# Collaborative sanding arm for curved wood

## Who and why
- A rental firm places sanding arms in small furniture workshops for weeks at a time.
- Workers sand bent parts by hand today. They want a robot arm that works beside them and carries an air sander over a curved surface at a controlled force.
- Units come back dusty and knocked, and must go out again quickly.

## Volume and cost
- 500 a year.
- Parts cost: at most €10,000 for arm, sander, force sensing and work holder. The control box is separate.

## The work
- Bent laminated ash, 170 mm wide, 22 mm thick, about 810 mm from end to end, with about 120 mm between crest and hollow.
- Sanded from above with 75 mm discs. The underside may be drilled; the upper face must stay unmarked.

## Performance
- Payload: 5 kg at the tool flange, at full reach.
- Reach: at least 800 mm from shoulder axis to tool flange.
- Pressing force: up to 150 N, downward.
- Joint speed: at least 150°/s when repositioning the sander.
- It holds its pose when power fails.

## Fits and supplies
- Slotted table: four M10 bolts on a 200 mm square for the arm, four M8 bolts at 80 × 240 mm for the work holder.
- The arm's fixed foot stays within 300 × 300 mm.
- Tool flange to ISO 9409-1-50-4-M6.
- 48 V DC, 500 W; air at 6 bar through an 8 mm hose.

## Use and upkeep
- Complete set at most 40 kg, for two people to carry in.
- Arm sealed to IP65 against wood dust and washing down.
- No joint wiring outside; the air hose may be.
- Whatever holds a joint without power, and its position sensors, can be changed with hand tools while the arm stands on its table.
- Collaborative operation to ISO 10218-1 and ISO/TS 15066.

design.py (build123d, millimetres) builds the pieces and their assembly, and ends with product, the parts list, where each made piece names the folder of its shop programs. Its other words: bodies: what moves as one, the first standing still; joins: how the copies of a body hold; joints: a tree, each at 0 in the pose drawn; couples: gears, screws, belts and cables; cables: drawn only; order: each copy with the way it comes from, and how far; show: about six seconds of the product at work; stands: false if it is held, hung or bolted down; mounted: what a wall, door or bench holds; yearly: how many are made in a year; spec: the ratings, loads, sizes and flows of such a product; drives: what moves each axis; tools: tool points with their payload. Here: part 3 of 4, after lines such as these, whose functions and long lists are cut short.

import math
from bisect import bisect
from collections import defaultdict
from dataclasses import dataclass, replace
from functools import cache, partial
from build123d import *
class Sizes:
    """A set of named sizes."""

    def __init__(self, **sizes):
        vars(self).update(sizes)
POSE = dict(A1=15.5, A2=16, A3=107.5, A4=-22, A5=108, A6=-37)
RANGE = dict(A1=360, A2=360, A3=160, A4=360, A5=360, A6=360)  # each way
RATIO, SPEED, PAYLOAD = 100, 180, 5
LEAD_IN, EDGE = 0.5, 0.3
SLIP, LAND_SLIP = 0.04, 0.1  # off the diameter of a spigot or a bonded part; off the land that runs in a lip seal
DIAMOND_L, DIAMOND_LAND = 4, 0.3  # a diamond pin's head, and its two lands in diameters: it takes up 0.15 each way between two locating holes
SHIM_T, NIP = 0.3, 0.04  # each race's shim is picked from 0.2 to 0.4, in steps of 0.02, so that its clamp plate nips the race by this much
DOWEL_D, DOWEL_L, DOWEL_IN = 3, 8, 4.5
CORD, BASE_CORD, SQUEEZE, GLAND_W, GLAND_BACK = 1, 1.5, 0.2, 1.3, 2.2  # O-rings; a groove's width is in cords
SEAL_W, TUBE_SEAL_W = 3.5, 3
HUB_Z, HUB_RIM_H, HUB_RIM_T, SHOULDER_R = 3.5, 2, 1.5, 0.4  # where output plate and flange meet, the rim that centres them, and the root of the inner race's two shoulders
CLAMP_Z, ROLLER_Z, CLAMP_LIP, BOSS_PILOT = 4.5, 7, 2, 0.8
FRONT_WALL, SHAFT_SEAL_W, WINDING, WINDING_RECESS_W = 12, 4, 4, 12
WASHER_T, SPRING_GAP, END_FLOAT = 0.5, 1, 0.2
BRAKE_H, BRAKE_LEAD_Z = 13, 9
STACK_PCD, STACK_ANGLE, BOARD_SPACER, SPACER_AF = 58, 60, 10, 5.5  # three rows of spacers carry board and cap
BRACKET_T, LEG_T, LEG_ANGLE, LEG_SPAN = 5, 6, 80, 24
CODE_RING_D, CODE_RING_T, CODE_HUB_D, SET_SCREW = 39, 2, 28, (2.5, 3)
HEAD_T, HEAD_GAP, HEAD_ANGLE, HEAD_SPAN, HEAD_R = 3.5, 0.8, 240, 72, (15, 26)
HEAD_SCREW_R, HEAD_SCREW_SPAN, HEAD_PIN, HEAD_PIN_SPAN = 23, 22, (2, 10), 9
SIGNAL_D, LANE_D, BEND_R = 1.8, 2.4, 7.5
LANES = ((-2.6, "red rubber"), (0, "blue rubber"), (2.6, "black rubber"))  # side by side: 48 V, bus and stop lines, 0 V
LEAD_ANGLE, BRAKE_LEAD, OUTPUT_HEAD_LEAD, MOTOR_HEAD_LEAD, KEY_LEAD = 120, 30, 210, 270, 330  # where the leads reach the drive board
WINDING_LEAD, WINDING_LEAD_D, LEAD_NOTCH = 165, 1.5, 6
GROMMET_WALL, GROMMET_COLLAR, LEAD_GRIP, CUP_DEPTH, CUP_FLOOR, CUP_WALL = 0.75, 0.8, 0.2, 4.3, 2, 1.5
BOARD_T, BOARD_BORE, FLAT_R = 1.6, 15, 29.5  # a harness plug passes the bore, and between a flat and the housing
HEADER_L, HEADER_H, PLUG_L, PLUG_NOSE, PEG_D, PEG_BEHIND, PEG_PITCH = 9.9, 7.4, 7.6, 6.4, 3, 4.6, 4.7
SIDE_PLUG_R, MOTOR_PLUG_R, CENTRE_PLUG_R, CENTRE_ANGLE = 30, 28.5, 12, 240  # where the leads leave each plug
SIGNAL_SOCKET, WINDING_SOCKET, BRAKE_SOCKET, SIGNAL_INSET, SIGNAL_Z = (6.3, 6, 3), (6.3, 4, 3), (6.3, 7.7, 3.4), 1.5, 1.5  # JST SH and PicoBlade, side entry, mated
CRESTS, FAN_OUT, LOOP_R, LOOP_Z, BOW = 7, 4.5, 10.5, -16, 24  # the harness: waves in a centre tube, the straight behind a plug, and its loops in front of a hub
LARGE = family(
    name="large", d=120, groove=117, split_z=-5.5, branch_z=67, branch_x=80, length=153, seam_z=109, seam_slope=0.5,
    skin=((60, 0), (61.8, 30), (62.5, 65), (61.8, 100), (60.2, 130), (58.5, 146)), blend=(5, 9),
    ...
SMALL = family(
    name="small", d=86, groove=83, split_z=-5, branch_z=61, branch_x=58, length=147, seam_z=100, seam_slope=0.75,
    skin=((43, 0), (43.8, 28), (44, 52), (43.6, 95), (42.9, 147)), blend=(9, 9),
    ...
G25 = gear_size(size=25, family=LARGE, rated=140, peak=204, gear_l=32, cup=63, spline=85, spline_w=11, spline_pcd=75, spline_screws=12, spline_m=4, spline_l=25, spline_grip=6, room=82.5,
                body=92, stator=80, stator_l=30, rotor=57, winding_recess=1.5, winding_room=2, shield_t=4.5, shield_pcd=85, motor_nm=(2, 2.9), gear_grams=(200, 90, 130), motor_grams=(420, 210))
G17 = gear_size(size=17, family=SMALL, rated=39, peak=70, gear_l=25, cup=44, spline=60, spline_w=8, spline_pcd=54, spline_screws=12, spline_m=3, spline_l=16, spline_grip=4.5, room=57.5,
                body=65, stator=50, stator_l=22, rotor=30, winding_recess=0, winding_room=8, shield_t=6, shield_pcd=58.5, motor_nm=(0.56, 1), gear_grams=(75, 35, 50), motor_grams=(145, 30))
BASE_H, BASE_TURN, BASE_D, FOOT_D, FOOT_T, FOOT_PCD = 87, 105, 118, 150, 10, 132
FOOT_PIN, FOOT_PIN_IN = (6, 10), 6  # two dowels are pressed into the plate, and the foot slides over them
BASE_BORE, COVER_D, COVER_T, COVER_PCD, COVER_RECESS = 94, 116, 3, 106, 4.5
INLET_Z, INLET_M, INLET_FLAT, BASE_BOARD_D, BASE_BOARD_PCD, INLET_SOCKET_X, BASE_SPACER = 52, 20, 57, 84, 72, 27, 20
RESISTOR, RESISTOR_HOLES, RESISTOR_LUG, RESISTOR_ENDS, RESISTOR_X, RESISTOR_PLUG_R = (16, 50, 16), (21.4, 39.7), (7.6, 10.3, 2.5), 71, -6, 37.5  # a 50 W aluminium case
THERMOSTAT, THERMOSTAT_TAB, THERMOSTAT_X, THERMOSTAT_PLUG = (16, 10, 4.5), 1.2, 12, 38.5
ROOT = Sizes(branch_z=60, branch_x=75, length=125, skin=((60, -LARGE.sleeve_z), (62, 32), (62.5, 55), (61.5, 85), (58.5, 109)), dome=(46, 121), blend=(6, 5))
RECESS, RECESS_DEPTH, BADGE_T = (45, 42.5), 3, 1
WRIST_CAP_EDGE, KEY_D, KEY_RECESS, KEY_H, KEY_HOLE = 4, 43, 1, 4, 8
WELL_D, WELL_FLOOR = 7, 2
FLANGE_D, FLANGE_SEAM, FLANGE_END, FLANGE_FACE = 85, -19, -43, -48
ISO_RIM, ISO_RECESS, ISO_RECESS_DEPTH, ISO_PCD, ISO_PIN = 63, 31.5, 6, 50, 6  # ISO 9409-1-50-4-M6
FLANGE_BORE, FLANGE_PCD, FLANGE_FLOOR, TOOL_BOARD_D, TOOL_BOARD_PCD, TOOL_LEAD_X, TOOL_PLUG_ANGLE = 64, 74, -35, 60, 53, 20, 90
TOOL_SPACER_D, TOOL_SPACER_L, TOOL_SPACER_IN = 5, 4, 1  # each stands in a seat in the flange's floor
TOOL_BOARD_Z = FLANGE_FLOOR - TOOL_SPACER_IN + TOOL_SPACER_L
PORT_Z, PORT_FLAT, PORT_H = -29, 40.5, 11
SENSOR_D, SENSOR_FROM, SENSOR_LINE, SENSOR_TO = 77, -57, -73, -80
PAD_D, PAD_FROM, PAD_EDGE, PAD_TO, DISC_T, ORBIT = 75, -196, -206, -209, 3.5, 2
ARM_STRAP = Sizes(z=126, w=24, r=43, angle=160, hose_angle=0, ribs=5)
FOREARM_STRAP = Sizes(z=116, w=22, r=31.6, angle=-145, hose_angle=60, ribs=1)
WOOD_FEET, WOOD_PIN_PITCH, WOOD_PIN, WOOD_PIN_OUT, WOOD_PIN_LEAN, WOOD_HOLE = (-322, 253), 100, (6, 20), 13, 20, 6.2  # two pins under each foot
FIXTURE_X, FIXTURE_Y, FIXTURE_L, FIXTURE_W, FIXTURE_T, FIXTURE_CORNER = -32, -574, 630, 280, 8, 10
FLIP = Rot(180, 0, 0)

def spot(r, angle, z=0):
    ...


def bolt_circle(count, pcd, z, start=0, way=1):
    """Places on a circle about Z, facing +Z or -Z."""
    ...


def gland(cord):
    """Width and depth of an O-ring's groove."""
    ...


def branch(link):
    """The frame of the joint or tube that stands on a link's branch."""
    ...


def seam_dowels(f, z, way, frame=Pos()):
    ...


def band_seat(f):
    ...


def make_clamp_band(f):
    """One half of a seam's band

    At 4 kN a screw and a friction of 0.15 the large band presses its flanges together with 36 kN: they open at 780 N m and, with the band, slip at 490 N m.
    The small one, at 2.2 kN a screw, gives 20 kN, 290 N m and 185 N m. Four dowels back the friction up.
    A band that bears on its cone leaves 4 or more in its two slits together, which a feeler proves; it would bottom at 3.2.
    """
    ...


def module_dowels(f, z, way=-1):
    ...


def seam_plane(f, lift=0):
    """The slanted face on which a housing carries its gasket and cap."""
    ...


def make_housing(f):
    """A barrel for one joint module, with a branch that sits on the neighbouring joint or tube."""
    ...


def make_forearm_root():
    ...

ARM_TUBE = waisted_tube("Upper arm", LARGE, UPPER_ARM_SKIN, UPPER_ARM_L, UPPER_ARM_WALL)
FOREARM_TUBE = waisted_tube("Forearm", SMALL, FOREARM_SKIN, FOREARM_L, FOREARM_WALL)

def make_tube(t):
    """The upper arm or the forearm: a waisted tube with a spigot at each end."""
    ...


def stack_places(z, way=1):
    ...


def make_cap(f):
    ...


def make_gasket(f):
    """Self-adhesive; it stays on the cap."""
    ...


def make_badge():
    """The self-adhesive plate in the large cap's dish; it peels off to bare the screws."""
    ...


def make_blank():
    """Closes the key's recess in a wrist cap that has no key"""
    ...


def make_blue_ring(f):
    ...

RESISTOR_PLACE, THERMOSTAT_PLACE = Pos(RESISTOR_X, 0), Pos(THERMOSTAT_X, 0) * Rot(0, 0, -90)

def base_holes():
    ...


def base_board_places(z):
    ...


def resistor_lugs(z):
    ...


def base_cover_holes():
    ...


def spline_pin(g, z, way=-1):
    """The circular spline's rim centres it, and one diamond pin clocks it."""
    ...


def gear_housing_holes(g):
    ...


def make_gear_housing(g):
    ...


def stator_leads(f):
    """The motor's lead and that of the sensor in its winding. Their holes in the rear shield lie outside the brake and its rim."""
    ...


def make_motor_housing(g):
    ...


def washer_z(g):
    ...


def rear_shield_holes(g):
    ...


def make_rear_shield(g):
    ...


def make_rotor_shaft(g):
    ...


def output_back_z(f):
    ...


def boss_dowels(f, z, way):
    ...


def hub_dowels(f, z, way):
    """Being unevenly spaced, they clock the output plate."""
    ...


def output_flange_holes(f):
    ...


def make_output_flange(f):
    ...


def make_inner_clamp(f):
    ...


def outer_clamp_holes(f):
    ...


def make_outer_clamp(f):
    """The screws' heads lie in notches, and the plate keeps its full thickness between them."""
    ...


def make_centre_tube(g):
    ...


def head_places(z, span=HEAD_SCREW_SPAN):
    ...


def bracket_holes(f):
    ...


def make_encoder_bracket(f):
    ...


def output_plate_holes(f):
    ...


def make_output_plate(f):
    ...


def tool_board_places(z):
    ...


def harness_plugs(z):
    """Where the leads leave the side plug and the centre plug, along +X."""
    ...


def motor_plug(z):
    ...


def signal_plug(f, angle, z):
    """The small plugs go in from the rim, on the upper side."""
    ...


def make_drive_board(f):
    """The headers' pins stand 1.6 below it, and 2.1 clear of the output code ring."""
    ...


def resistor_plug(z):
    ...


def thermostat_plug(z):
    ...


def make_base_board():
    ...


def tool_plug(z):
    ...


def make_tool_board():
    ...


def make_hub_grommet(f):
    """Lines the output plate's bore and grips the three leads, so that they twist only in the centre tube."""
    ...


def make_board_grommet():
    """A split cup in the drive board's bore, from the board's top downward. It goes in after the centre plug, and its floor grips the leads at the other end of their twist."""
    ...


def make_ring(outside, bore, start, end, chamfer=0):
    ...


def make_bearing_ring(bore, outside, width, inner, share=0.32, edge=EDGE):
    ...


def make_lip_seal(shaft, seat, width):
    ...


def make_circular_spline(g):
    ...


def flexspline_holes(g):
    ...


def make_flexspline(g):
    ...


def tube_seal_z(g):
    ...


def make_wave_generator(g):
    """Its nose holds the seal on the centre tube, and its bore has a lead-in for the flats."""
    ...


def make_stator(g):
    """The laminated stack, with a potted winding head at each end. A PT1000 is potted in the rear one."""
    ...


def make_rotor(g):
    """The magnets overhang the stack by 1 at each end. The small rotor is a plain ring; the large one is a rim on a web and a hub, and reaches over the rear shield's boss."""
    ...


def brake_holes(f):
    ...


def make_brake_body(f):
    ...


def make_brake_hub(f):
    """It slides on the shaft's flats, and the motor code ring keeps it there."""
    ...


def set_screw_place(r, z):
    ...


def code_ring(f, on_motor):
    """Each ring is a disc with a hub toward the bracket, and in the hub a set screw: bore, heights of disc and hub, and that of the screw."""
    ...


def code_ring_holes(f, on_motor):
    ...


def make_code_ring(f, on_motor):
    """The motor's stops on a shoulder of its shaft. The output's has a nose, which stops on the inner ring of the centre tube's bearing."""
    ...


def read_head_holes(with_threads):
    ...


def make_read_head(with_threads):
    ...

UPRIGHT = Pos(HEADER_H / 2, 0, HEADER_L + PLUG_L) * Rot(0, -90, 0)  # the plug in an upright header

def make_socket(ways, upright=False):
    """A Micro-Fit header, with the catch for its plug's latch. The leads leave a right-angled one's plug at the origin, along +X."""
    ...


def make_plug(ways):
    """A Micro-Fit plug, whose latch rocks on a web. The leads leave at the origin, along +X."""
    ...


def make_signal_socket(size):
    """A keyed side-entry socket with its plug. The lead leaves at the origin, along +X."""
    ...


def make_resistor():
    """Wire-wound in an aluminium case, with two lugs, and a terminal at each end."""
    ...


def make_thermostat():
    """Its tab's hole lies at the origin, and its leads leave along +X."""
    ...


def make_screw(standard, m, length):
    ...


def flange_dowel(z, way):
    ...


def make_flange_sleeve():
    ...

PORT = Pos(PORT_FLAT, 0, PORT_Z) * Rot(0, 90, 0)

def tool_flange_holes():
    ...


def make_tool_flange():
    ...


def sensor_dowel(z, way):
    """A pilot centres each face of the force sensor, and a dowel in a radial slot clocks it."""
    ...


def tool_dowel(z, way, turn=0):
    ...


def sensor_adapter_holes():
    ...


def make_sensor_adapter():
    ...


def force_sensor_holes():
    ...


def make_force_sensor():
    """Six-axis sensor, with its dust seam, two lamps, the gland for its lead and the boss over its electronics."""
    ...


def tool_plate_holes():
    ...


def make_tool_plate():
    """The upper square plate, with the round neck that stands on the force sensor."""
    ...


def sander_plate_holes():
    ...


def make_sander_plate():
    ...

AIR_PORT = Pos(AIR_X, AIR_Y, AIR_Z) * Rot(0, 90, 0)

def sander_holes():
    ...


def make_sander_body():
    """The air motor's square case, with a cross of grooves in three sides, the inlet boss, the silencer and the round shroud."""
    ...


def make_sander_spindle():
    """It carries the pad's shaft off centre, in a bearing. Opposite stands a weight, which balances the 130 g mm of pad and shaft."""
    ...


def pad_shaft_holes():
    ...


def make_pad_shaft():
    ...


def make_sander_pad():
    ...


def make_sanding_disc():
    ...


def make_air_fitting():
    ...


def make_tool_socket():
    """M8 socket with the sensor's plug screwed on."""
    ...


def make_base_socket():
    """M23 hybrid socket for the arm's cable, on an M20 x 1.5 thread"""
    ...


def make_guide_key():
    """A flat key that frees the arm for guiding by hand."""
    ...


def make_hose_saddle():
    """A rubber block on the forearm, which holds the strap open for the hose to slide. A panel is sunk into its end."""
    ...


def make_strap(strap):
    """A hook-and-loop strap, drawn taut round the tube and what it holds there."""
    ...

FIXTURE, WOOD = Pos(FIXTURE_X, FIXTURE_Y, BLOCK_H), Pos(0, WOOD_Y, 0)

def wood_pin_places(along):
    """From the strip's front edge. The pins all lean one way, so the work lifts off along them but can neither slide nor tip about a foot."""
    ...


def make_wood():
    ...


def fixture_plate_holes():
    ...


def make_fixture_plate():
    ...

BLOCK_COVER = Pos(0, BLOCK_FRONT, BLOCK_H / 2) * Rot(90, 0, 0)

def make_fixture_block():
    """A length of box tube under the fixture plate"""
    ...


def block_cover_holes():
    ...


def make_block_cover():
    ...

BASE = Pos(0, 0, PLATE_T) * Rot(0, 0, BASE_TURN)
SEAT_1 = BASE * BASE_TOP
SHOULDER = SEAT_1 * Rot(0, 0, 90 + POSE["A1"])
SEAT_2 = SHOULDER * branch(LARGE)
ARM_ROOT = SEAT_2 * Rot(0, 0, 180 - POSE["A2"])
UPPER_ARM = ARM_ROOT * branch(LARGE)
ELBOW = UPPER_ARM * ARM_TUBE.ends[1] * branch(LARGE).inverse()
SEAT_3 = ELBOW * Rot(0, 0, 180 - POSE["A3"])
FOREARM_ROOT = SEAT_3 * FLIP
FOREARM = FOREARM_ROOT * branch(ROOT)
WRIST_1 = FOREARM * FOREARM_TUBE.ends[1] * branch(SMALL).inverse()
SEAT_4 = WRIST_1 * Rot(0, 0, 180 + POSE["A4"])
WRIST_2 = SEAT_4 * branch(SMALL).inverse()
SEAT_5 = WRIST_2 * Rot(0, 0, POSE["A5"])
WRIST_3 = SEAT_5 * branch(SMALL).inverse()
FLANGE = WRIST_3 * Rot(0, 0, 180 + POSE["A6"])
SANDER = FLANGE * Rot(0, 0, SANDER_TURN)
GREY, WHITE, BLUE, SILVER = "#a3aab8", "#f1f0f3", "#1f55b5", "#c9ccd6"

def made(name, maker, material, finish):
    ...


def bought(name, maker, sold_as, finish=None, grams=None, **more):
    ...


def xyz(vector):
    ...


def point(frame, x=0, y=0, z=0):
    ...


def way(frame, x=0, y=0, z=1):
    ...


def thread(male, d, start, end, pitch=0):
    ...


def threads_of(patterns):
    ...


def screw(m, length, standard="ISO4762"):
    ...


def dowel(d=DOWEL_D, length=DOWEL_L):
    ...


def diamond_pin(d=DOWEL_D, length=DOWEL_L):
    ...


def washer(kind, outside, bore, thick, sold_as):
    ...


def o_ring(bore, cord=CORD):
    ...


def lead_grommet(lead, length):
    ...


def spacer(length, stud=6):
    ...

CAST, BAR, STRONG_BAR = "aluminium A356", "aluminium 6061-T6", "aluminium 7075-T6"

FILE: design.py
made("Forearm root", make_forearm_root, CAST, f"{WHITE} paint")
made("Forearm", partial(make_tube, FOREARM_TUBE), CAST, f"{WHITE} paint")
made("Wrist housing", partial(make_housing, SMALL), CAST, f"{WHITE} paint")
made("Cap badge", make_badge, "PC", f"{WHITE} plastic")
made("Cap blank", make_blank, "PC", f"{GREY} plastic")
made("Base board", make_base_board, "FR4", "green plastic")
made("Tool board", make_tool_board, "FR4", "green plastic")
made("Flange sleeve", make_flange_sleeve, BAR, "aluminium")
made("Tool flange", make_tool_flange, BAR, "aluminium")
made("Sensor adapter", make_sensor_adapter, BAR, "black paint")
made("Tool plate", make_tool_plate, BAR, "aluminium")
made("Sander plate", make_sander_plate, BAR, "aluminium")
made("Fixture plate", make_fixture_plate, BAR, "aluminium")
made("Fixture block", make_fixture_block, "aluminium 6063-T6", "aluminium")
made("Block cover", make_block_cover, "aluminium 5052-H32", "aluminium")

for f, cap_colour in ((LARGE, WHITE), (SMALL, GREY)):
    made(f"Cap {f.name}", partial(make_cap, f), "PC-ABS", f"{cap_colour} plastic")
    made(f"Cap gasket {f.name}", partial(make_gasket, f), "foam", f"{WHITE} rubber")  # closed-cell silicone sponge
    made(f"Blue ring {f.name}", partial(make_blue_ring, f), "TPU", f"{BLUE} plastic")
    made(f"Output flange {f.name}", partial(make_output_flange, f), STRONG_BAR, "aluminium")
    made(f"Inner clamp {f.name}", partial(make_inner_clamp, f), STRONG_BAR, "aluminium")
    made(f"Outer clamp {f.name}", partial(make_outer_clamp, f), STRONG_BAR, "aluminium")
    made(f"Encoder bracket {f.name}", partial(make_encoder_bracket, f), BAR, "aluminium")
    made(f"Output plate {f.name}", partial(make_output_plate, f), STRONG_BAR, "aluminium")
    made(f"Clamp band {f.name}", partial(make_clamp_band, f), STRONG_BAR, "aluminium")
    made(f.board, partial(make_drive_board, f), "FR4", "green plastic")
    for ring, inner in (("inner", True), ("outer", False)):
        bought(f"Roller bearing {f.name} {ring}", partial(make_bearing_ring, *f.roller, inner, 0.48, LEAD_IN), "crossed roller bearing {} x {} x {}, sealed".format(*f.roller), "steel", f.roller_grams * (0.4 if inner else 0.6))
        bought(f"Motor bearing {f.name} {ring}", partial(make_bearing_ring, *f.shaft, inner, 0.3), "sealed ball bearing {}-2RS C3, {} x {} x {}".format(f.bearing, *f.shaft), "steel", f.bearing_grams * (0.4 if inner else 0.6))
        bought(f"Tube bearing {f.name} {ring}", partial(make_bearing_ring, *f.tube_bearing[1:], inner), "ball bearing {}, {} x {} x {}".format(*f.tube_bearing), "steel", 1.5 if inner else 2.5)
    brake = f"spring-applied brake 48 V 6 W, {f.brake_nm} N m"
    bought(f"Brake {f.name}", partial(make_brake_body, f), brake, "blackened steel", f.brake_grams * 0.88)
    bought(f"Brake hub {f.name}", partial(make_brake_hub, f), brake, "steel", f.brake_grams * 0.12)
    bought(f"Lip seal {f.name}", partial(make_lip_seal, f.land - LAND_SLIP, f.seal, SEAL_W), f"low-friction lip seal {f.land} x {f.seal} x {SEAL_W}", "black rubber", material="rubber NBR")
    bought(f"Shaft seal {f.name}", partial(make_lip_seal, f.shaft[0], f.shaft_seal, SHAFT_SEAL_W), f"shaft seal {f.shaft[0]} x {f.shaft_seal} x {SHAFT_SEAL_W}", "black rubber", material="rubber FKM")
    bought(f"Tube seal {f.name}", partial(make_lip_seal, f.tube[0], f.shaft[0] - 1, TUBE_SEAL_W), f"shaft seal {f.tube[0]} x {f.shaft[0] - 1} x {TUBE_SEAL_W}", "black rubber", material="rubber FKM")
    bought(f"Hub grommet {f.name}", partial(make_hub_grommet, f), f"split three-way cable grommet for a {f.tube[1]} mm hole", "black rubber", material="rubber EPDM")
    bought(f"Wave spring {f.name}", partial(make_ring, f.shaft[1] - 2.4, f.shaft[1] - 7, 0, SPRING_GAP + 0.2), f"wave spring washer for a {f.shaft[1] - 2} mm bore, 2 mm free", "blackened steel", 1, material="spring steel", flexible=True)
    for name, kind, on_motor in (("Motor", "magnetic", True), ("Output", "absolute magnetic", False)):
        bought(f"{name} code ring {f.name}", partial(make_code_ring, f, on_motor), f"{kind} code ring on a hub, {CODE_RING_D} x {code_ring(f, on_motor).bore}", "blackened steel", 22,
               threads=threads_of(code_ring_holes(f, on_motor)))

for g in (G25, G17):
    made(f"Gear housing {g.size}", partial(make_gear_housing, g), BAR, "aluminium")
    made(f"Motor housing {g.size}", partial(make_motor_housing, g), BAR, "aluminium")
    made(f"Rear shield {g.size}", partial(make_rear_shield, g), BAR, "aluminium")
    made(f"Rotor shaft {g.size}", partial(make_rotor_shaft, g), "alloy steel 42CrMo4", "steel")
    made(f"Centre tube {g.size}", partial(make_centre_tube, g), "steel C45", "steel")
    gear = f"strain wave gear set, cup type, size {g.size}, {RATIO}:1, {g.peak} N m peak"
    motor = f"frameless brushless motor {g.stator} mm, 48 V, {g.motor_nm[0]} N m, {g.motor_nm[1]} N m peak, with PT1000 winding sensor"
    bought(f"Circular spline {g.size}", partial(make_circular_spline, g), gear, "steel", g.gear_grams[0])
    bought(f"Flexspline {g.size}", partial(make_flexspline, g), gear, "steel", g.gear_grams[1], threads=threads_of(flexspline_holes(g)))
    bought(f"Wave generator {g.size}", partial(make_wave_generator, g), gear, "steel", g.gear_grams[2])
    bought(f"Stator {g.size}", partial(make_stator, g), motor, "copper", g.motor_grams[0])
    bought(f"Rotor {g.size}", partial(make_rotor, g), motor, "blackened steel", g.motor_grams[1])

SANDER_UNIT = "random orbital sander 75 mm with air vane motor, 6 bar, 10000 rpm, 4 mm orbit"
bought("Motor read head", partial(make_read_head, True), "encoder read head 17 bit, 3.3 V", "green plastic", 3, threads=threads_of(read_head_holes(True)))
bought("Output read head", partial(make_read_head, False), "absolute encoder read head 20 bit, 3.3 V", "green plastic", 3)
for name, ways, upright in (("Harness", 8, False), ("Motor", 6, False), ("Resistor", 4, False), ("Inlet", 10, True)):
    bought(f"{name} socket", partial(make_socket, ways, upright), f"Micro-Fit 3.0 connector, {ways}-way header, {'upright' if upright else 'right-angled'}, 8.5 A a pin", "black plastic", ways / 4)
    bought(f"{name} plug", partial(make_plug, ways), f"Micro-Fit 3.0 connector, {ways}-way receptacle with latch, 8.5 A a pin", "black plastic", ways / 4, material="PA6")
bought("Upright socket", partial(make_socket, 8, True), "Micro-Fit 3.0 connector, 8-way header, upright, 8.5 A a pin", "black plastic", 2)
bought("Winding socket", partial(make_signal_socket, WINDING_SOCKET), "JST SH connector, two-way, side entry, 50 V 1 A", "white plastic", 0.1)
bought("Signal socket", partial(make_signal_socket, SIGNAL_SOCKET), "JST SH connector, four-way, side entry, 50 V 1 A", "white plastic", 0.2)
for name in ("Brake socket", "Thermostat socket"):
    bought(name, partial(make_signal_socket, BRAKE_SOCKET), "PicoBlade connector, two-way, side entry, 125 V 1 A", "white plastic", 0.2)
bought("Board grommet", make_board_grommet, f"split three-way cup grommet for a {BOARD_BORE} mm hole", "black rubber", material="silicone")
bought("Braking resistor", make_resistor, "wire-wound resistor in an aluminium case, 2.2 ohm, 50 W on a heat sink, 1250 J in one second", "aluminium", 32)
bought("Thermostat", make_thermostat, "bimetal thermostat with a screw tab, gold contacts, opens at 80 C", "black plastic", 3)
bought("Tool board spacer", partial(make_ring, TOOL_SPACER_D, 2.7, 0, TOOL_SPACER_L), f"round spacer for M2.5, {TOOL_SPACER_D} x {TOOL_SPACER_L}", "aluminium", 0.2)
bought("Sealing screw", partial(make_screw, "ISO7380", 3, 6), "button head sealing screw M3 x 6, stainless, with a captive O-ring", "steel", threads=[thread(True, 3, [0, 0, 0], [0, 0, -6])])
bought("Base socket", make_base_socket, "M23 hybrid connector, 48 V 20 A, IP67", "nickel", 45, threads=[thread(True, INLET_M, [0, 0, 0], [0, 0, -9])])
bought("Tool socket", make_tool_socket, "M8 connector, eight-way, 24 V 1.5 A, IP67", "brass", 8, threads=[thread(True, 8, [0, 0, 0], [0, 0, -8], 1)])
bought("Guide key", make_guide_key, "sealed push button, flat, 43 mm", "black plastic", 7)
bought("Force sensor", make_force_sensor, "six-axis force and torque sensor, 24 V, 300 N", "aluminium", 300, threads=threads_of(force_sensor_holes()))
bought("Sander body", make_sander_body, SANDER_UNIT, "#2e3034 plastic", 430, threads=threads_of(sander_holes()))
bought("Sander spindle", make_sander_spindle, SANDER_UNIT, "blackened steel", 115)
bought("Pad shaft", make_pad_shaft, SANDER_UNIT, "steel", 15, threads=threads_of(pad_shaft_holes()))
bought("Sanding pad", make_sander_pad, "backing pad 75 mm, M6 stud", "#f4480f plastic", 45, threads=[thread(True, 6, [0, 0, PAD_FROM], [0, 0, PAD_FROM + 10])])
bought("Sanding disc", make_sanding_disc, "self-adhesive foam-backed sanding disc 75 mm", "#cdbdb0 plastic", 4, material="foam")
bought("Air fitting", make_air_fitting, "push-in fitting for 8 mm hose, M10 x 1", "nickel", 18, threads=[thread(True, 10, [0, 0, 0], [0, 0, -7], 1)])
bought("Arm strap", partial(make_strap, ARM_STRAP), "hook-and-loop strap 24 mm", "black fabric", 10, material="fabric")
bought("Forearm strap", partial(make_strap, FOREARM_STRAP), "hook-and-loop strap 22 mm", "black fabric", 9, material="fabric")
bought("Hose saddle", make_hose_saddle, "hose saddle for 63 mm tube", "black rubber", 45, material="rubber EPDM")
bought("Wooden strip", make_wood, "bent laminated ash strip", "ash", 2250, material="ash", prop=True)

# ================================================================ copies, joins and order of assembly
# Every screw and spacer goes in with thread locker, which also seals the tapped holes of the base cover.
PLACES, BODIES, JOINS, ORDER = defaultdict(list), {"base": []}, [], []
JOINTS, COUPLES, DRIVES, CABLES, HOLLOWS = [], [], [], [], {}
CARRIED_BY_OUTPUT = ("A1", "A2")  # their housings turn, and their outputs face the base


def put(piece, body, *places):
    """Sets copies of a piece on a body, and gives their names."""
    first = len(PLACES[piece]) + 1
    PLACES[piece] += places
    names = [f"{piece}-{first + k}" for k in range(len(places))]
    BODIES.setdefault(body, []).extend(names)
    return names


def join(how, host, *guests):
    JOINS.extend([name, host[0], how] for names in guests for name in names)


def step(names, frame, sign=1, travel=170):
    return {"put": names, "from": way(frame, z=sign), "travel": travel}


def group(name, first, *steps):
    return {"group": name, "steps": [{"put": first}, *steps]}


def screws_in(holes, frame, body, length, m, standard="ISO4762"):
    return put(screw(m, length, standard), body, *(frame * seat for seat in holes.seats()))


def close_seam(f, frame, body, sleeve, rim):
    """Both halves of the band, their two screws, and the blue ring over them."""
    halves = [frame, frame * Rot(0, 0, 180)]
    seats = [half * band_seat(f) for half in halves]
    bands, screws = put(f"Clamp band {f.name}", body, *halves), put(screw(f.band_m, f.band_l), body, *seats)
    for flange in (sleeve, rim):
        join("clamp", flange, bands)
    return [*({"put": [name], "from": way(half, 0, 1, 0), "travel": f.d / 2 + 5} for name, half in zip(bands, halves)), *(step([name], seat, travel=50) for name, seat in zip(screws, seats)),
            {"put": put(f"Blue ring {f.name}", body, frame * Pos(0, 0, f.split_z)), "in_place": "opened"}]


def roll_on(spigot, body, place):
    return {"put": put(o_ring(spigot - 2 * CORD), body, place), "in_place": "opened"}


def plug_in(piece, body, socket, place, lift=40):
    """A plug comes down in front of its header, and slides in until its latch snaps."""
    plug = put(piece, body, place)
    join("snap", [socket], plug)
    if not lift:
        return {"put": plug, "from": way(place, 1, 0, 0), "travel": 40}
    return {"put": plug, "path": [xyz(Vector(way(place, 1, 0, 0)) * (PLUG_NOSE + 0.6)), xyz(Vector(way(place)) * lift)]}


def dress_rim(f, frame, body, rim):
    """A spigot's dowels, and its O-ring."""
    d, length = f.seam_pin
    pins = put(dowel(d, length), body, *seam_dowels(f, f.split_z + DOWEL_IN - length, 1, frame))
    join("press", rim, pins)
    return [step(pins, frame, -1, 14), roll_on(f.spigot, body, frame * Pos(0, 0, f.split_z - GLAND_BACK))]


def set_screw(f, on_motor, frame, body):
    c = code_ring(f, on_motor)
    place = frame * set_screw_place((c.bore - SLIP) / 2 + SET_SCREW[1], c.screw_z)
    return step(put(screw(*SET_SCREW, "ISO4026"), body, place), place, travel=30)

def build_module(axis, g, case, held, out, driven):
    """Motor, gear, output bearing, brake and encoders, built and set on the bench. From the rear, brake and encoders come off again with screws alone."""
    f, rotor, n = g.family, f"{axis} rotor", g.size
    up = lambda z, frame=case: frame * Pos(0, 0, z)
    front, rear = partial(step, frame=case, sign=-1), partial(step, frame=case)

    housing, stator, shaft, magnets = put(f"Motor housing {n}", held, case), put(f"Stator {n}", held, case), put(f"Rotor shaft {n}", rotor, case), put(f"Rotor {n}", rotor, case)
    seats = up(g.floor_z - f.shaft[2]), up(g.rear_bearing_z)
    outer, inner = put(f"Motor bearing {f.name} outer", held, *seats), put(f"Motor bearing {f.name} inner", rotor, *seats)
    shaft_seal, tube_seal = put(f"Shaft seal {f.name}", held, up(g.gear_z + SHAFT_SEAL_W) * FLIP), put(f"Tube seal {f.name}", rotor, up(tube_seal_z(g) + TUBE_SEAL_W) * FLIP)
    thrust = put(washer("Thrust washer", f.shaft[1] - 0.2, f.shaft[1] - 7, WASHER_T, "hardened shim washer"), held, up(washer_z(g)))
    spring, shield = put(f"Wave spring {f.name}", held, up(washer_z(g) + WASHER_T - 0.1)), put(f"Rear shield {n}", held, case)
    grommets = [name for lead in stator_leads(f) for name in put(lead_grommet(lead, g.shield_t), held, case * Pos(spot(lead.r, lead.angle, g.brake_z)))]
    motor = [rear([outer[0], inner[0]]), rear(stator), rear([f"@{axis} shaft"]), rear([outer[1], inner[1]]), rear(thrust), rear(spring), rear(shield),
             rear(screws_in(rear_shield_holes(g)["shield screws"], case, held, 8, 2.5)), rear(grommets), front(shaft_seal), roll_on(g.motor_pilot, held, up(g.gear_z + GLAND_BACK))]

    # The flexspline's dowels are pressed in while its boss stands on an anvil, and the wave generator is bonded in plain view before the cup covers it
    spline, cup, generator = put(f"Circular spline {n}", held, case), put(f"Flexspline {n}", driven, out), put(f"Wave generator {n}", rotor, case)
    clock = put(diamond_pin(), held, case * spline_pin(g, g.gear_z - g.spline_w - DIAMOND_L, 1))
    boss_pins = put(dowel(*f.boss_pin), driven, *(out * p for p in boss_dowels(f, output_back_z(f) - f.boss_pin_in, 1)))
    flange, tube = put(f"Output flange {f.name}", driven, out), put(f"Centre tube {n}", driven, out)
    hub_pins = put(dowel(), driven, *(out * p for p in hub_dowels(f, HUB_Z + DOWEL_IN - DOWEL_L, 1)))
    races = put(f"Roller bearing {f.name} outer", held, up(ROLLER_Z)) + put(f"Roller bearing {f.name} inner", driven, up(ROLLER_Z, out))
    shim = partial(washer, "Shim", thick=SHIM_T, sold_as="graded shim ring")
    gear = [front([f"@{axis} generator"]), front([f"@{axis} spline"]), front([f"@{axis} cup"]), front(put(f"Gear housing {n}", held, case)),
            front(screws_in(gear_housing_holes(g)["spline screws"], case, held, g.spline_l, g.spline_m)), front(put(f"Inner clamp {f.name}", driven, out)),
            front(put(shim(f.shoulder, f.roller[0] + 2 * SHOULDER_R), driven, up(g.cup_z, out))), front(put(shim(f.roller[1] - 0.1, f.roller[1] - 6), held, up(g.cup_z))), front(races),
            front([f"@{axis} flange"]), front(screws_in(output_flange_holes(f)["flexspline screws"], out, driven, f.boss_l, f.boss_m))]

    bracket, top = put(f"Encoder bracket {f.name}", held, up(g.brake_z)), g.bracket_z + BRACKET_T
    tube_outer, tube_inner = put(f"Tube bearing {f.name} outer", held, up(g.bracket_z + 1)), put(f"Tube bearing {f.name} inner", driven, up(g.bracket_z + 1, out))
    head_pins = put(dowel(*HEAD_PIN), held, *(case * p for p in head_places(g.bracket_z + (BRACKET_T - HEAD_PIN[1]) / 2, HEAD_PIN_SPAN)))
    motor_ring, output_ring = up(g.brake_z + BRAKE_H + 1), up(top)
    back = [rear(put(f"Brake {f.name}", held, up(g.brake_z)) + put(f"Brake hub {f.name}", rotor, up(g.brake_z))), rear(screws_in(brake_holes(f)["screws"], up(g.brake_z), held, 16, 2.5)),
            rear(put(f"Motor code ring {f.name}", rotor, motor_ring)), set_screw(f, True, motor_ring, rotor),
            rear([f"@{axis} bracket"]), rear(screws_in(bracket_holes(f)["legs"], up(g.brake_z), held, 30, 3)),
            rear(put(f"Output code ring {f.name}", driven, output_ring)), set_screw(f, False, output_ring, driven)]

    for host, guests in ((housing, [stator]), (shaft, [magnets, generator]), (flange, [tube])):
        join("glue", host, *guests)
    for host, guests in ((housing, [outer[:1], shaft_seal]), (shaft, [inner]), (generator, [tube_seal]), (shield, [grommets]), (spline, [clock]), (cup, [boss_pins]),
                         (flange, [hub_pins]), (bracket, [tube_outer, head_pins])):
        join("press", host, *guests)
    DRIVES.append({"joint": axis, "by": stator + magnets, "rated": g.rated, "peak": g.peak, "speed": SPEED, "brake": True})
    COUPLES.append({"follows": rotor, "drive": axis, "ratio": RATIO if axis in CARRIED_BY_OUTPUT else -RATIO, "between": generator + cup, "unit": True})
    return [group(f"{axis} shaft", shaft, rear(magnets)), group(f"{axis} generator", generator, front(tube_seal)), group(f"{axis} spline", spline, front(clock)),
            group(f"{axis} cup", cup, front(boss_pins)), group(f"{axis} flange", flange, front(hub_pins), rear(tube)),
            group(f"{axis} bracket", bracket, rear(tube_outer + tube_inner), rear(head_pins), front(put("Motor read head", held, up(g.bracket_z - HEAD_T))),
                  rear(put("Output read head", held, up(top))), rear(put(screw(2, 12), held, *(case * p for p in head_places(top + HEAD_T))))),
            group(f"{axis} module", housing, *motor, *gear, *back)]


def fit_joint(axis, g, shell, case, held, out, driven, sign):
    """One joint: a module in a shell on the body `held`, whose output is on `driven`. Gives its output plate, the steps that build it and those that close it."""
    f, board_top = g.family, g.board_z + BOARD_T
    up = lambda z: case * Pos(0, 0, z)
    front, rear = partial(step, frame=case, sign=-1), partial(step, frame=case)

    # The hub's grommet is turned so that the leads lie untwisted at the joint's zero, the middle of its range
    twist = sign * POSE[axis] * (1 if axis in CARRIED_BY_OUTPUT else -1)
    HOLLOWS[axis] = Sizes(g=g, case=case, held=held, driven=driven, twist=twist, hub=case * Rot(0, 0, CENTRE_ANGLE - twist))

    board = put(f.board, held, up(g.board_z))
    signals = (OUTPUT_HEAD_LEAD, MOTOR_HEAD_LEAD, KEY_LEAD) if f is SMALL else (OUTPUT_HEAD_LEAD, MOTOR_HEAD_LEAD)
    sockets = [*put("Harness socket", held, *(case * place for place in harness_plugs(board_top))), *put("Motor socket", held, case * motor_plug(board_top)),
               *put("Signal socket", held, *(case * signal_plug(f, angle, board_top) for angle in signals)), *put("Brake socket", held, case * signal_plug(f, BRAKE_LEAD, board_top)),
               *put("Winding socket", held, case * signal_plug(f, WINDING_LEAD, board_top))]
    plate, hub_grommet, lip_seal = put(f"Output plate {f.name}", driven, out), put(f"Hub grommet {f.name}", driven, HOLLOWS[axis].hub), put(f"Lip seal {f.name}", held, case)
    module_pins = put(dowel(), held, *(case * p for p in module_dowels(f, f.seat_z + DOWEL_IN - DOWEL_L, 1)))
    steps = [*build_module(axis, g, case, held, out, driven), group(f"{axis} board", board, rear(sockets)),
             group(f"{axis} plate", plate, front(hub_grommet), *dress_rim(f, out, driven, plate)),
             group(axis, shell, front(module_pins), front([f"@{axis} module"]), front(put(f"Outer clamp {f.name}", held, case)),
                   front(screws_in(outer_clamp_holes(f)["module screws"], case, held, f.mount_l, f.mount_m)), front(lip_seal), front([f"@{axis} plate"]),
                   front(screws_in(output_plate_holes(f)["hub screws"], out, driven, f.hub_l, f.hub_m)),
                   rear(put(spacer(BOARD_SPACER), held, *(case * p for p in stack_places(g.bracket_z + BRACKET_T)))), rear([f"@{axis} board"]),
                   rear(put(spacer(f.post), held, *(case * p for p in stack_places(board_top)))))]

    plugs = zip(("Harness plug", "Harness plug", "Motor plug"), sockets, (*harness_plugs(board_top), motor_plug(board_top)))
    board_grommet = put("Board grommet", held, up(board_top) * Rot(0, 0, CENTRE_ANGLE))
    wiring = [*(plug_in(piece, held, socket, case * place) for piece, socket, place in plugs), rear(board_grommet, travel=40)]

    # The guide key goes into its cap first, and its leads are long enough to be plugged while the cap is off. A large cap's badge covers the screws, so it comes last
    cap, gasket = put(f"Cap {f.name}", held, case), put(f"Cap gasket {f.name}", held, case * seam_plane(f).location)
    lid = put("Cap badge" if f is LARGE else "Guide key" if axis == "A6" else "Cap blank", held, up(f.length - (RECESS_DEPTH if f is LARGE else KEY_RECESS)))
    on_cap, on_housing = [front(gasket, travel=80)], [rear([f"@{axis} cap"], travel=85), rear(put("Sealing screw", held, *(case * p for p in stack_places(f.post_top + WELL_FLOOR))), travel=20)]
    (on_housing if f is LARGE else on_cap).append(rear(lid, travel=15))

    join("glue", cap, lid, gasket)
    for host, guests in ((plate, [hub_grommet]), (shell, [lip_seal, module_pins]), (board, [board_grommet])):
        join("press", host, *guests)
    join("solder", board, sockets)
    on, moves = (driven, held) if axis in CARRIED_BY_OUTPUT else (held, driven)
    JOINTS.append({"name": axis, "type": "hinge", "on": on, "moves": moves, "at": point(case), "axis": way(case, z=sign), "range": [side * RANGE[axis] - POSE[axis] for side in (-1, 1)]})
    JOINTS.append({"name": f"{axis} rotor", "type": "hinge", "on": held, "moves": f"{axis} rotor", "at": point(case), "axis": way(case, z=sign)})
    return plate, steps, [*wiring, group(f"{axis} cap", cap, *on_cap), *on_housing]


def fit_base():
    plate, base, cover = put("Mounting plate", "base", Pos()), put("Base", "base", BASE), put("Base cover", "base", BASE * Pos(0, 0, COVER_RECESS - COVER_T))
    board, top, floor = put("Base board", "base", BASE * Pos(0, 0, BASE_BOARD_Z)), BASE_BOARD_Z + BOARD_T, BASE * Pos(0, 0, COVER_RECESS)
    headers = [BASE * Pos(x, 0, top) for x in (INLET_SOCKET_X, 0)]
    sockets = [*put("Inlet socket", "base", headers[0]), *put("Upright socket", "base", headers[1]),
               *put("Resistor socket", "base", BASE * resistor_plug(top)), *put("Thermostat socket", "base", BASE * thermostat_plug(top))]
    pin = put(dowel(*FOOT_PIN), "base", *(BASE * p for p in bolt_circle(2, FOOT_PCD, -FOOT_PIN_IN)))
    inlet = BASE * base_holes()["inlet thread"].places[0]
    join("solder", board, sockets)
    join("press", plate, pin)
    above = partial(step, frame=BASE, travel=100)
    return [group("base board", board, above(sockets)),
            group("base cover", cover, above(put("Braking resistor", "base", floor * RESISTOR_PLACE)), above(put(screw(3, 6), "base", *(floor * RESISTOR_PLACE * lug for lug in resistor_lugs(RESISTOR_LUG[2])))),
                  above(put("Thermostat", "base", floor * THERMOSTAT_PLACE)), above(put(screw(3, 5), "base", floor * THERMOSTAT_PLACE * Pos(0, 0, THERMOSTAT_TAB))),
                  above(put(spacer(BASE_SPACER, 3), "base", *(BASE * p for p in base_board_places(COVER_RECESS)))), above(["@base board"]),
                  above(put(screw(3, 6), "base", *(BASE * p for p in base_board_places(top)))), plug_in("Resistor plug", "base", sockets[2], BASE * resistor_plug(top))),
            group("base", base, step(put("Base socket", "base", inlet), inlet, travel=40),
                  above(put(o_ring(BASE_BORE + 1, BASE_CORD), "base", BASE * Pos(0, 0, COVER_RECESS + gland(BASE_CORD)[1] / 2)), sign=-1), above(["@base cover"], sign=-1),
                  above(screws_in(base_cover_holes()["screws"], BASE * Pos(0, 0, COVER_RECESS - COVER_T), "base", 8, 3, "ISO10642"), sign=-1)),
            {"put": plate}, above(pin), above(["@base"]), above(screws_in(base_holes()["foot bolts"], BASE, "base", 25, 8)),
            *(plug_in(plug, "base", socket, place * UPRIGHT, lift=0) for plug, socket, place in zip(("Inlet plug", "Harness plug"), sockets, headers))]


def fit_tool():
    on, below, orbit = "flange", partial(step, frame=FLANGE, sign=-1, travel=40), SANDER * Pos(ORBIT, 0, 0)
    sleeve, flange, board = put("Flange sleeve", on, FLANGE), put("Tool flange", on, FLANGE), put("Tool board", on, FLANGE * Pos(0, 0, TOOL_BOARD_Z))
    socket, clock = put("Harness socket", on, FLANGE * tool_plug(TOOL_BOARD_Z + BOARD_T)), put(dowel(), on, FLANGE * flange_dowel(FLANGE_SEAM - DOWEL_IN, 1)[0])
    adapter, pin = put("Sensor adapter", on, FLANGE), put(dowel(ISO_PIN, 10), on, FLANGE * Pos(ISO_PCD / 2, 0, FLANGE_FACE - 5))
    tool_plate, sensor_pins = put("Tool plate", on, SANDER), put(dowel(), on, *(FLANGE * p for p in (*sensor_dowel(SENSOR_FROM + DOWEL_IN, -1), *tool_dowel(SENSOR_TO - DOWEL_IN, 1))))
    sander, spindle, shaft = put("Sander body", on, SANDER), put("Sander spindle", "spindle", SANDER), put("Pad shaft", "pad", orbit)
    pad, disc = put("Sanding pad", "pad", orbit), put("Sanding disc", "pad", orbit)
    corner_screws = screws_in(tool_plate_holes()["corner screws"], SANDER, on, 20, 5)
    join("solder", board, socket)
    for host, guests in ((flange, clock), (adapter, pin + sensor_pins[:1]), (tool_plate, sensor_pins[1:])):
        join("press", host, guests)
    join("glue", pad, disc)
    JOINTS.append({"name": "sander", "type": "hinge", "on": on, "moves": "spindle", "at": point(SANDER, z=PAD_FROM), "axis": way(SANDER)})
    JOINTS.append({"name": "pad", "type": "hinge", "on": "spindle", "moves": "pad", "at": point(orbit, z=PAD_FROM), "axis": way(SANDER), "holds_by": "load"})
    DRIVES.append({"joint": "sander", "by": sander + spindle, "rated": 0.2, "peak": 0.4, "speed": 60000, "brake": False})
    return [below(sleeve), *close_seam(SMALL, FLANGE, on, sleeve, ["Output plate small-3"]), group("tool board", board, below(socket, sign=1)),
            group("tool flange", flange, below(put("Tool board spacer", on, *(FLANGE * p for p in tool_flange_holes()["board screws"].seats())), sign=1),
                  below(["@tool board"], sign=1), below(put(screw(2.5, 10), on, *(FLANGE * p for p in tool_board_places(TOOL_BOARD_Z + BOARD_T))), sign=1),
                  step(put("Tool socket", on, FLANGE * PORT), FLANGE * PORT, travel=25), below(clock, sign=1), plug_in("Harness plug", on, socket[0], FLANGE * tool_plug(TOOL_BOARD_Z + BOARD_T))),
            below(put(o_ring(FLANGE_BORE), on, FLANGE * Pos(0, 0, FLANGE_SEAM - gland(CORD)[1] / 2))), below(["@tool flange"]), below(screws_in(tool_flange_holes()["flange screws"], FLANGE, on, 25, 3)),
            group("adapter", adapter, below(pin, sign=1), below(sensor_pins[:1])), below(["@adapter"]), below(screws_in(sensor_adapter_holes()["tool screws"], FLANGE, on, 16, 6, "ISO10642")),
            below(put("Force sensor", on, FLANGE)), below(screws_in(force_sensor_holes()["sensor screws"], FLANGE, on, 20, 3)),
            group("tool plate", tool_plate, below(sensor_pins[1:], sign=1)), below(["@tool plate"]), below(screws_in(tool_plate_holes()["sensor screws"], SANDER, on, 20, 5)),
            group("sander", sander + spindle + shaft, below(pad), below(disc), step(put("Air fitting", on, SANDER * AIR_PORT), SANDER * AIR_PORT, travel=35),
                  below(put("Sander plate", on, SANDER), sign=1), below(screws_in(sander_plate_holes()["sander screws"], SANDER, on, 12, 5), sign=1)),
            below(["@sander"], travel=25), *({"put": [name], "path": [xyz(Vector(way(SANDER)) * 22), xyz(Vector(way(SANDER, *spot(1, 45 + 90 * k))) * 90)]} for k, name in enumerate(corner_screws))]


def fit_straps():
    saddle = put("Hose saddle", "forearm", FOREARM_STRAP_FRAME)
    arm_strap, forearm_strap = put("Arm strap", "upper arm", ARM_STRAP_FRAME), put("Forearm strap", "forearm", FOREARM_STRAP_FRAME)
    join("tie", ["Upper arm-1"], arm_strap)
    join("tie", ["Forearm-1"], forearm_strap)
    join("tie", saddle, forearm_strap)
    return [{"put": saddle, "from": way(FOREARM_STRAP_FRAME, 1, 0, 0), "travel": 40}, {"put": arm_strap, "in_place": "wound"}, {"put": forearm_strap, "in_place": "wound"}]


def fit_work():
    stand, seats = Pos(FIXTURE_X, FIXTURE_Y, 0), [WOOD * place for place in wood_pin_places(WOOD_PIN_OUT - WOOD_PIN[1])]
    cover, above = stand * BLOCK_COVER, partial(step, frame=FIXTURE, travel=30)
    plate, pins, wood = put("Fixture plate", "base", FIXTURE), put(dowel(*WOOD_PIN), "base", *seats), put("Wooden strip", "base", WOOD)
    join("press", plate, pins)
    join("rests", plate, wood)
    return [group("fixture", put("Fixture block", "base", stand), step(put("Block cover", "base", cover), cover, travel=20),
                  step(screws_in(block_cover_holes()["screws"], cover, "base", 8, 3, "ISO7380"), cover, travel=20),
                  above(plate), above(screws_in(fixture_plate_holes()["screws"], FIXTURE, "base", 16, 5, "ISO10642")),
                  step(pins, seats[0], travel=30), step(wood, seats[0], travel=30)),
            {"put": ["@fixture"], "from": [0, -1, 0], "travel": 300}]


def fit_arm():
    """The arm goes up from its base. Each link is built aside round its module, then slides on its spigot and dowels and is clamped by the band of its seam."""
    steps, caps = [], []

    def joint(axis, g, piece, case, held, out, driven, sign):
        shell = put(piece, held, case)
        plate, building, closing = fit_joint(axis, g, shell, case, held, out, driven, sign)
        steps.extend(building)
        caps.extend(closing)
        return shell, plate

    def tube(t, frame, body):
        piece = put(t.name, body, frame)
        steps.append(group(body, piece, *(s for end in t.ends for s in dress_rim(t.family, frame * end, body, piece))))
        return piece

    def seam(names, sign, f, frame, body, sleeve, rim):
        steps.extend([step(names, frame, sign, 45), *close_seam(f, frame, body, sleeve, rim)])

    shoulder, plate = joint("A1", G25, "Large housing", SHOULDER, "shoulder", SEAT_1, "base", 1)
    seam(["@A1"], 1, LARGE, SEAT_1, "base", ["Base-1"], plate)
    arm_root, plate = joint("A2", G25, "Large housing", ARM_ROOT, "upper arm", SEAT_2, "shoulder", -1)
    seam(["@A2"], 1, LARGE, SEAT_2, "shoulder", shoulder, plate)
    upper_arm = tube(ARM_TUBE, UPPER_ARM, "upper arm")
    seam(["@upper arm"], 1, LARGE, UPPER_ARM, "upper arm", arm_root, upper_arm)
    elbow, plate = joint("A3", G25, "Large housing", ELBOW, "upper arm", SEAT_3, "forearm", -1)
    seam(["@A3"], -1, LARGE, ELBOW * branch(LARGE), "upper arm", elbow, upper_arm)
    root = put("Forearm root", "forearm", FOREARM_ROOT)
    seam(root, -1, LARGE, SEAT_3, "forearm", root, plate)
    forearm = tube(FOREARM_TUBE, FOREARM, "forearm")
    seam(["@forearm"], 1, SMALL, FOREARM, "forearm", root, forearm)
    rim = forearm
    for axis, case, held, out, driven in (("A4", WRIST_1, "forearm", SEAT_4, "wrist"), ("A5", WRIST_2, "wrist", SEAT_5, "hand"), ("A6", WRIST_3, "hand", FLANGE, "flange")):
        wrist, plate = joint(axis, G17, "Wrist housing", case, held, out, driven, 1)
        seam([f"@{axis}"], -1, SMALL, case * branch(SMALL), held, wrist, rim)
        rim = plate
    return steps + caps


BASE_BOARD_Z = COVER_RECESS + BASE_SPACER
ARM_STRAP_FRAME = UPPER_ARM * Pos(0, 0, ARM_STRAP.z) * Rot(0, 0, ARM_STRAP.angle)
FOREARM_STRAP_FRAME = FOREARM * Pos(0, 0, FOREARM_STRAP.z) * Rot(0, 0, FOREARM_STRAP.angle)
ORDER += [*fit_base(), *fit_arm(), *fit_tool(), *fit_straps(), *fit_work()]

# ================================================================ cables
AHEAD, BACK, RISE, FALL = (1, 0, 0), (-1, 0, 0), (0, 0, 1), (0, 0, -1)


def at(body, frame, place, heading):
    return [body, point(frame, *place), way(frame, *heading)]


def cable(d, finish, *stretches):
    CABLES.append({"d": d, "finish": finish, "through": [p for stretch in stretches for p in stretch]})


def backward(stretch):
    return [[body, place, [-v for v in heading]] for body, place, heading in stretch[::-1]]


def plug_z(g):
    return g.board_z + BOARD_T + HEADER_H / 2


def over_the_rim(g, frame, body, mouth, y, bend, wider=0):
    """From a plug on the drive board, outward and down over the board's rim."""
    x, z = g.family.lane_r + wider, plug_z(g)
    return [*(at(body, frame, (r, y, z), AHEAD) for r in sorted({mouth, x - bend})), at(body, frame, (x, y, z - bend), FALL)]


def down_the_side(j, y):
    """From the board's side plug, down past the motor, to the middle of the branch."""
    x, z = j.g.family.lane_r, j.g.family.branch_z
    return [*over_the_rim(j.g, j.case, j.held, SIDE_PLUG_R, y, BEND_R), at(j.held, j.case, (x, y, z + BEND_R), FALL), at(j.held, j.case, (x + BEND_R, y, z), AHEAD)]


def through_the_centre(j, y):
    """From the hub's grommet, along the centre tube, and through the board's grommet to its centre plug.

    Between the grommets the leads lie in waves, which hold 3 mm or more of slack; a full turn from the joint's zero takes up 1.2 mm.
    """
    f, socket, z = j.g.family, j.case * Rot(0, 0, CENTRE_ANGLE), plug_z(j.g)
    shares = [k / (CRESTS + 1) for k in range(1, CRESTS + 1)]
    waves = [at(j.driven if share < 0.5 else j.held, j.hub * Rot(0, 0, j.twist * share), (f.wave * (-1) ** k, y, HUB_Z + (z - BEND_R - HUB_Z) * share), RISE) for k, share in enumerate(shares, 1)]
    return [*(at(j.driven, j.hub, (0, y, height), RISE) for height in (f.hub_seat - 1, HUB_Z)), *waves, at(j.held, socket, (0, y, z - BEND_R), RISE),
            *(at(j.held, socket, (r, y, z), AHEAD) for r in (BEND_R, CENTRE_PLUG_R))]


def flat_run(j, y, z, legs):
    """Out of a hub, and on across the axis at a height. Each leg is a length, the angle by which it turns left, and its drop."""
    frame = j.hub * Pos(BEND_R, 0, z)
    points = [at(j.driven, j.hub, (0, y, z + BEND_R), FALL), at(j.driven, frame, (0, y, 0), AHEAD)]
    for length, angle, drop in legs:
        count = math.ceil(abs(angle) / 50) or 1
        radius = length / math.radians(angle) if angle else 0
        stride = Pos(0, radius, -drop / count) * Rot(0, 0, angle / count) * Pos(0, -radius) if angle else Pos(length, 0, -drop)
        for _ in range(count):
            frame = frame * stride
            points.append(at(j.driven, frame, (0, y, 0), AHEAD))
    return points


def curve(radius, angle, drop=0):
    return radius * math.radians(abs(angle)), angle, drop


def bearing_of(j, frame, heading):
    """The angle about a joint's axis from its hub's +X to a heading of another frame."""
    x, y, _ = way(j.hub.inverse() * frame, *heading)
    return round(math.degrees(math.atan2(y, x)), 1)


def service_loop(j, y, end):
    """From a hub, once round the cavity in front of it, and back toward the axis against the +X of `end`. Drawn straight, it lets the seam open by 120 mm."""
    radius, swing = math.hypot(BEND_R, LOOP_R) + LOOP_R, 90 + math.degrees(math.atan2(LOOP_R, BEND_R))
    drop = LOOP_Z - (j.hub.inverse() * end).position.Z
    return flat_run(j, y, LOOP_Z, [curve(LOOP_R, swing), curve(radius, (bearing_of(j, end, BACK) - 2 * swing) % 360, drop - 2), curve(LOOP_R, swing, 2)])


def into_the_branch(j, neighbour, y):
    """From a hub, in a bow that holds 20 mm or more of slack, and up past the neighbour's motor to its side plug."""
    f, turn = neighbour.g.family, bearing_of(j, neighbour.case, RISE)
    straight = (BOW - LOOP_R * (1 - math.cos(math.radians(turn)))) / abs(math.sin(math.radians(turn))) - BEND_R
    legs = [(straight, 0, 0), curve(LOOP_R, turn), *(curve(BOW / 2, side * math.copysign(90, turn)) for side in (1, -1))]
    return [*flat_run(j, y, f.lane_r - f.branch_x, legs), *backward(over_the_rim(neighbour.g, neighbour.case, neighbour.held, SIDE_PLUG_R, -y, BEND_R))]


def out_of_the_motor(j, lead):
    """From the rear winding head, through the shield beside the brake."""
    g, frame = j.g, j.case * Rot(0, 0, lead.angle)
    head, bend = g.stator / 2 - 2, 3 * g.family.lead_d + 1
    if lead.r > head:
        lean = math.acos(1 - (lead.r - head) / bend)
        start = at(j.held, frame, (head, 0, g.motor_z - bend * math.sin(lean)), (math.sin(lean), 0, math.cos(lean)))
    else:
        start = at(j.held, frame, (lead.r, 0, g.stator_z + g.stator_l - 1), RISE)
    return [start, *(at(j.held, frame, (lead.r, 0, z), RISE) for z in (g.motor_z, g.brake_z + GROMMET_COLLAR))]


def joint_leads(j):
    """Motor, winding sensor, brake and both read heads: out between the bracket's legs, round the board's rim in a loop, and into their plugs on top."""
    g, f, case, body = j.g, j.g.family, j.case, j.held
    motor, sensor = stator_leads(f)
    frame = case * Rot(0, 0, motor.angle)
    cable(motor.d, "orange rubber", out_of_the_motor(j, motor), backward(over_the_rim(g, frame, body, MOTOR_PLUG_R, 0, 3 * motor.d, 1)))
    mouth, top, on_bracket = f.board_d / 2 - SIGNAL_INSET, g.board_z + BOARD_T + SIGNAL_Z, g.bracket_z + BRACKET_T + HEAD_T / 2
    bend, frame = (top - on_bracket) / 2, case * Rot(0, 0, sensor.angle)
    cable(sensor.d, "yellow rubber", out_of_the_motor(j, sensor), [at(body, frame, (mouth + bend, 0, top - bend), RISE), at(body, frame, (mouth, 0, top), BACK)])
    for angle, r, z, finish in ((BRAKE_LEAD, (f.brake - SLIP) / 2, g.brake_z + BRAKE_LEAD_Z, "white rubber"),
                                (MOTOR_HEAD_LEAD, HEAD_R[1], g.bracket_z - HEAD_T / 2, "grey rubber"), (OUTPUT_HEAD_LEAD, HEAD_R[1], on_bracket, "grey rubber")):
        frame = case * Rot(0, 0, angle)
        cable(SIGNAL_D, finish, [at(body, frame, (x, 0, z), AHEAD) for x in (r, mouth)],
              [at(body, frame, (mouth + bend, 0, height), RISE) for height in sorted({round(z + bend, 3), round(top - bend, 3)})], [at(body, frame, (mouth, 0, top), BACK)])


def key_leads():
    """From the guide key, once round under the cap for slack, and down into their plug."""
    mouth, z, under = SMALL.board_d / 2 - SIGNAL_INSET, G17.board_z + BOARD_T + SIGNAL_Z, SMALL.length - KEY_RECESS - 3
    frame, coil, high, bend = WRIST_3 * Rot(0, 0, KEY_LEAD), 16, under - 4, 4
    for y, finish in ((-0.7, "grey rubber"), (0.7, "black rubber")):
        turn = [at("hand", frame * Rot(0, 0, angle), (coil - y, 0, high - 0.004 * angle), (0, 1, 0)) for angle in (90, 180, 270)]
        cable(1.2, finish, [at("hand", frame, (0, y, under), FALL), at("hand", frame, (bend, y, high), AHEAD), *turn, at("hand", frame, (mouth, y, z + 2 * bend), AHEAD),
                            at("hand", frame, (mouth + bend, y, z + bend), FALL), at("hand", frame, (mouth, y, z), BACK)])


def along_a_tube(t, frame, body, y):
    """Three waves, which hold the slack for the plugs at both ends."""
    return [at(body, frame, (t.family.d / 5 * (-1) ** k, y, t.length * k / 4), RISE) for k in (1, 2, 3)]


def along_the_forearm(y):
    """From the elbow's hub, round the corner in the root, and down the forearm."""
    z, r = ROOT.branch_z, 30
    return [at("forearm", FOREARM_ROOT, (0, y, z - r), RISE), at("forearm", FOREARM_ROOT, (r, y, z), AHEAD), *along_a_tube(FOREARM_TUBE, FOREARM, "forearm", y)]


def chopper_leads():
    """From the resistor and the thermostat on the base cover, round the spacers and the board's rim, into their plugs."""
    low, top, r = COVER_RECESS + RESISTOR[2] / 2, BASE_BOARD_Z + BOARD_T + HEADER_H / 2, RESISTOR_PLUG_R + BEND_R
    for side, finish in ((1, "red rubber"), (-1, "black rubber")):
        cable(LANE_D, finish, [at("base", BASE, (RESISTOR_X - 1.5, side * (RESISTOR_ENDS / 2 - 1.5), low), BACK), *(at("base", BASE * Rot(0, 0, side * angle), (r, 0, low), (0, side, 0)) for angle in (140, 165)),
                               at("base", BASE, (-r, side * 1.5, top - BEND_R), RISE), at("base", BASE, (-RESISTOR_PLUG_R, side * 1.5, top), AHEAD)])
    frame, low, top, bend = BASE * THERMOSTAT_PLACE, COVER_RECESS + THERMOSTAT[2] / 2, BASE_BOARD_Z + BOARD_T + SIGNAL_Z, 5.5
    for y in (-0.7, 0.7):
        cable(1.2, "white rubber", [at("base", frame, (x, y, low), AHEAD) for x in (THERMOSTAT[0], THERMOSTAT_PLUG)],
              [at("base", frame, (THERMOSTAT_PLUG + bend, y, z), RISE) for z in (low + bend, top - bend)], [at("base", frame, (THERMOSTAT_PLUG, y, top), BACK)])


def lay_harness():
    a1, a2, a3, a4, a5, a6 = HOLLOWS.values()
    plug_top, tool_end = BASE_BOARD_Z + BOARD_T + HEADER_L + PLUG_L, FLANGE * tool_plug(TOOL_BOARD_Z + BOARD_T + HEADER_H / 2)
    for y, finish in LANES:
        run = partial(cable, LANE_D, finish)
        run([at("base", BASE, (x, y, INLET_Z), BACK) for x in (INLET_FLAT - 9, INLET_SOCKET_X + INLET_Z - plug_top)], [at("base", BASE, (INLET_SOCKET_X, y, plug_top), FALL)])
        run(backward(through_the_centre(a1, y)), service_loop(a1, y, BASE * Pos(0, 0, plug_top + FAN_OUT + BEND_R)), [at("base", BASE, (0, -y, z), FALL) for z in (plug_top + FAN_OUT, plug_top)])
        for j, neighbour in ((a2, a1), (a4, a5), (a5, a6)):
            run(backward(through_the_centre(j, y)), into_the_branch(j, neighbour, y))
        run(down_the_side(a2, y), along_a_tube(ARM_TUBE, UPPER_ARM, "upper arm", y), backward(down_the_side(a3, -y)))
        run(down_the_side(a4, y), backward(along_the_forearm(-y)), through_the_centre(a3, y))
        run(backward(through_the_centre(a6, y)), service_loop(a6, y, tool_end), [at("flange", tool_end, (0, -y, 0), BACK)])
    for j in HOLLOWS.values():
        joint_leads(j)
    chopper_leads()
    key_leads()
    cable(2, "grey rubber", [at("flange", FLANGE, (PORT_FLAT - 8, 0, PORT_Z), BACK), at("flange", FLANGE, (TOOL_LEAD_X, 0, TOOL_BOARD_Z + BOARD_T + 1.5), BACK)])


def smooth(points):
    """Gives each point of a free-hanging line that has no heading the mean of those from its neighbour before and to its neighbour after."""
    places = [Vector(point(frame, *place)) for _, frame, place, *_ in points]
    return [at(body, frame, place, *heading) if heading else [body, xyz(places[k]), xyz(((places[k] - places[k - 1]).normalized() + (places[k + 1] - places[k]).normalized()).normalized())]
            for k, (body, frame, place, *heading) in enumerate(points)]
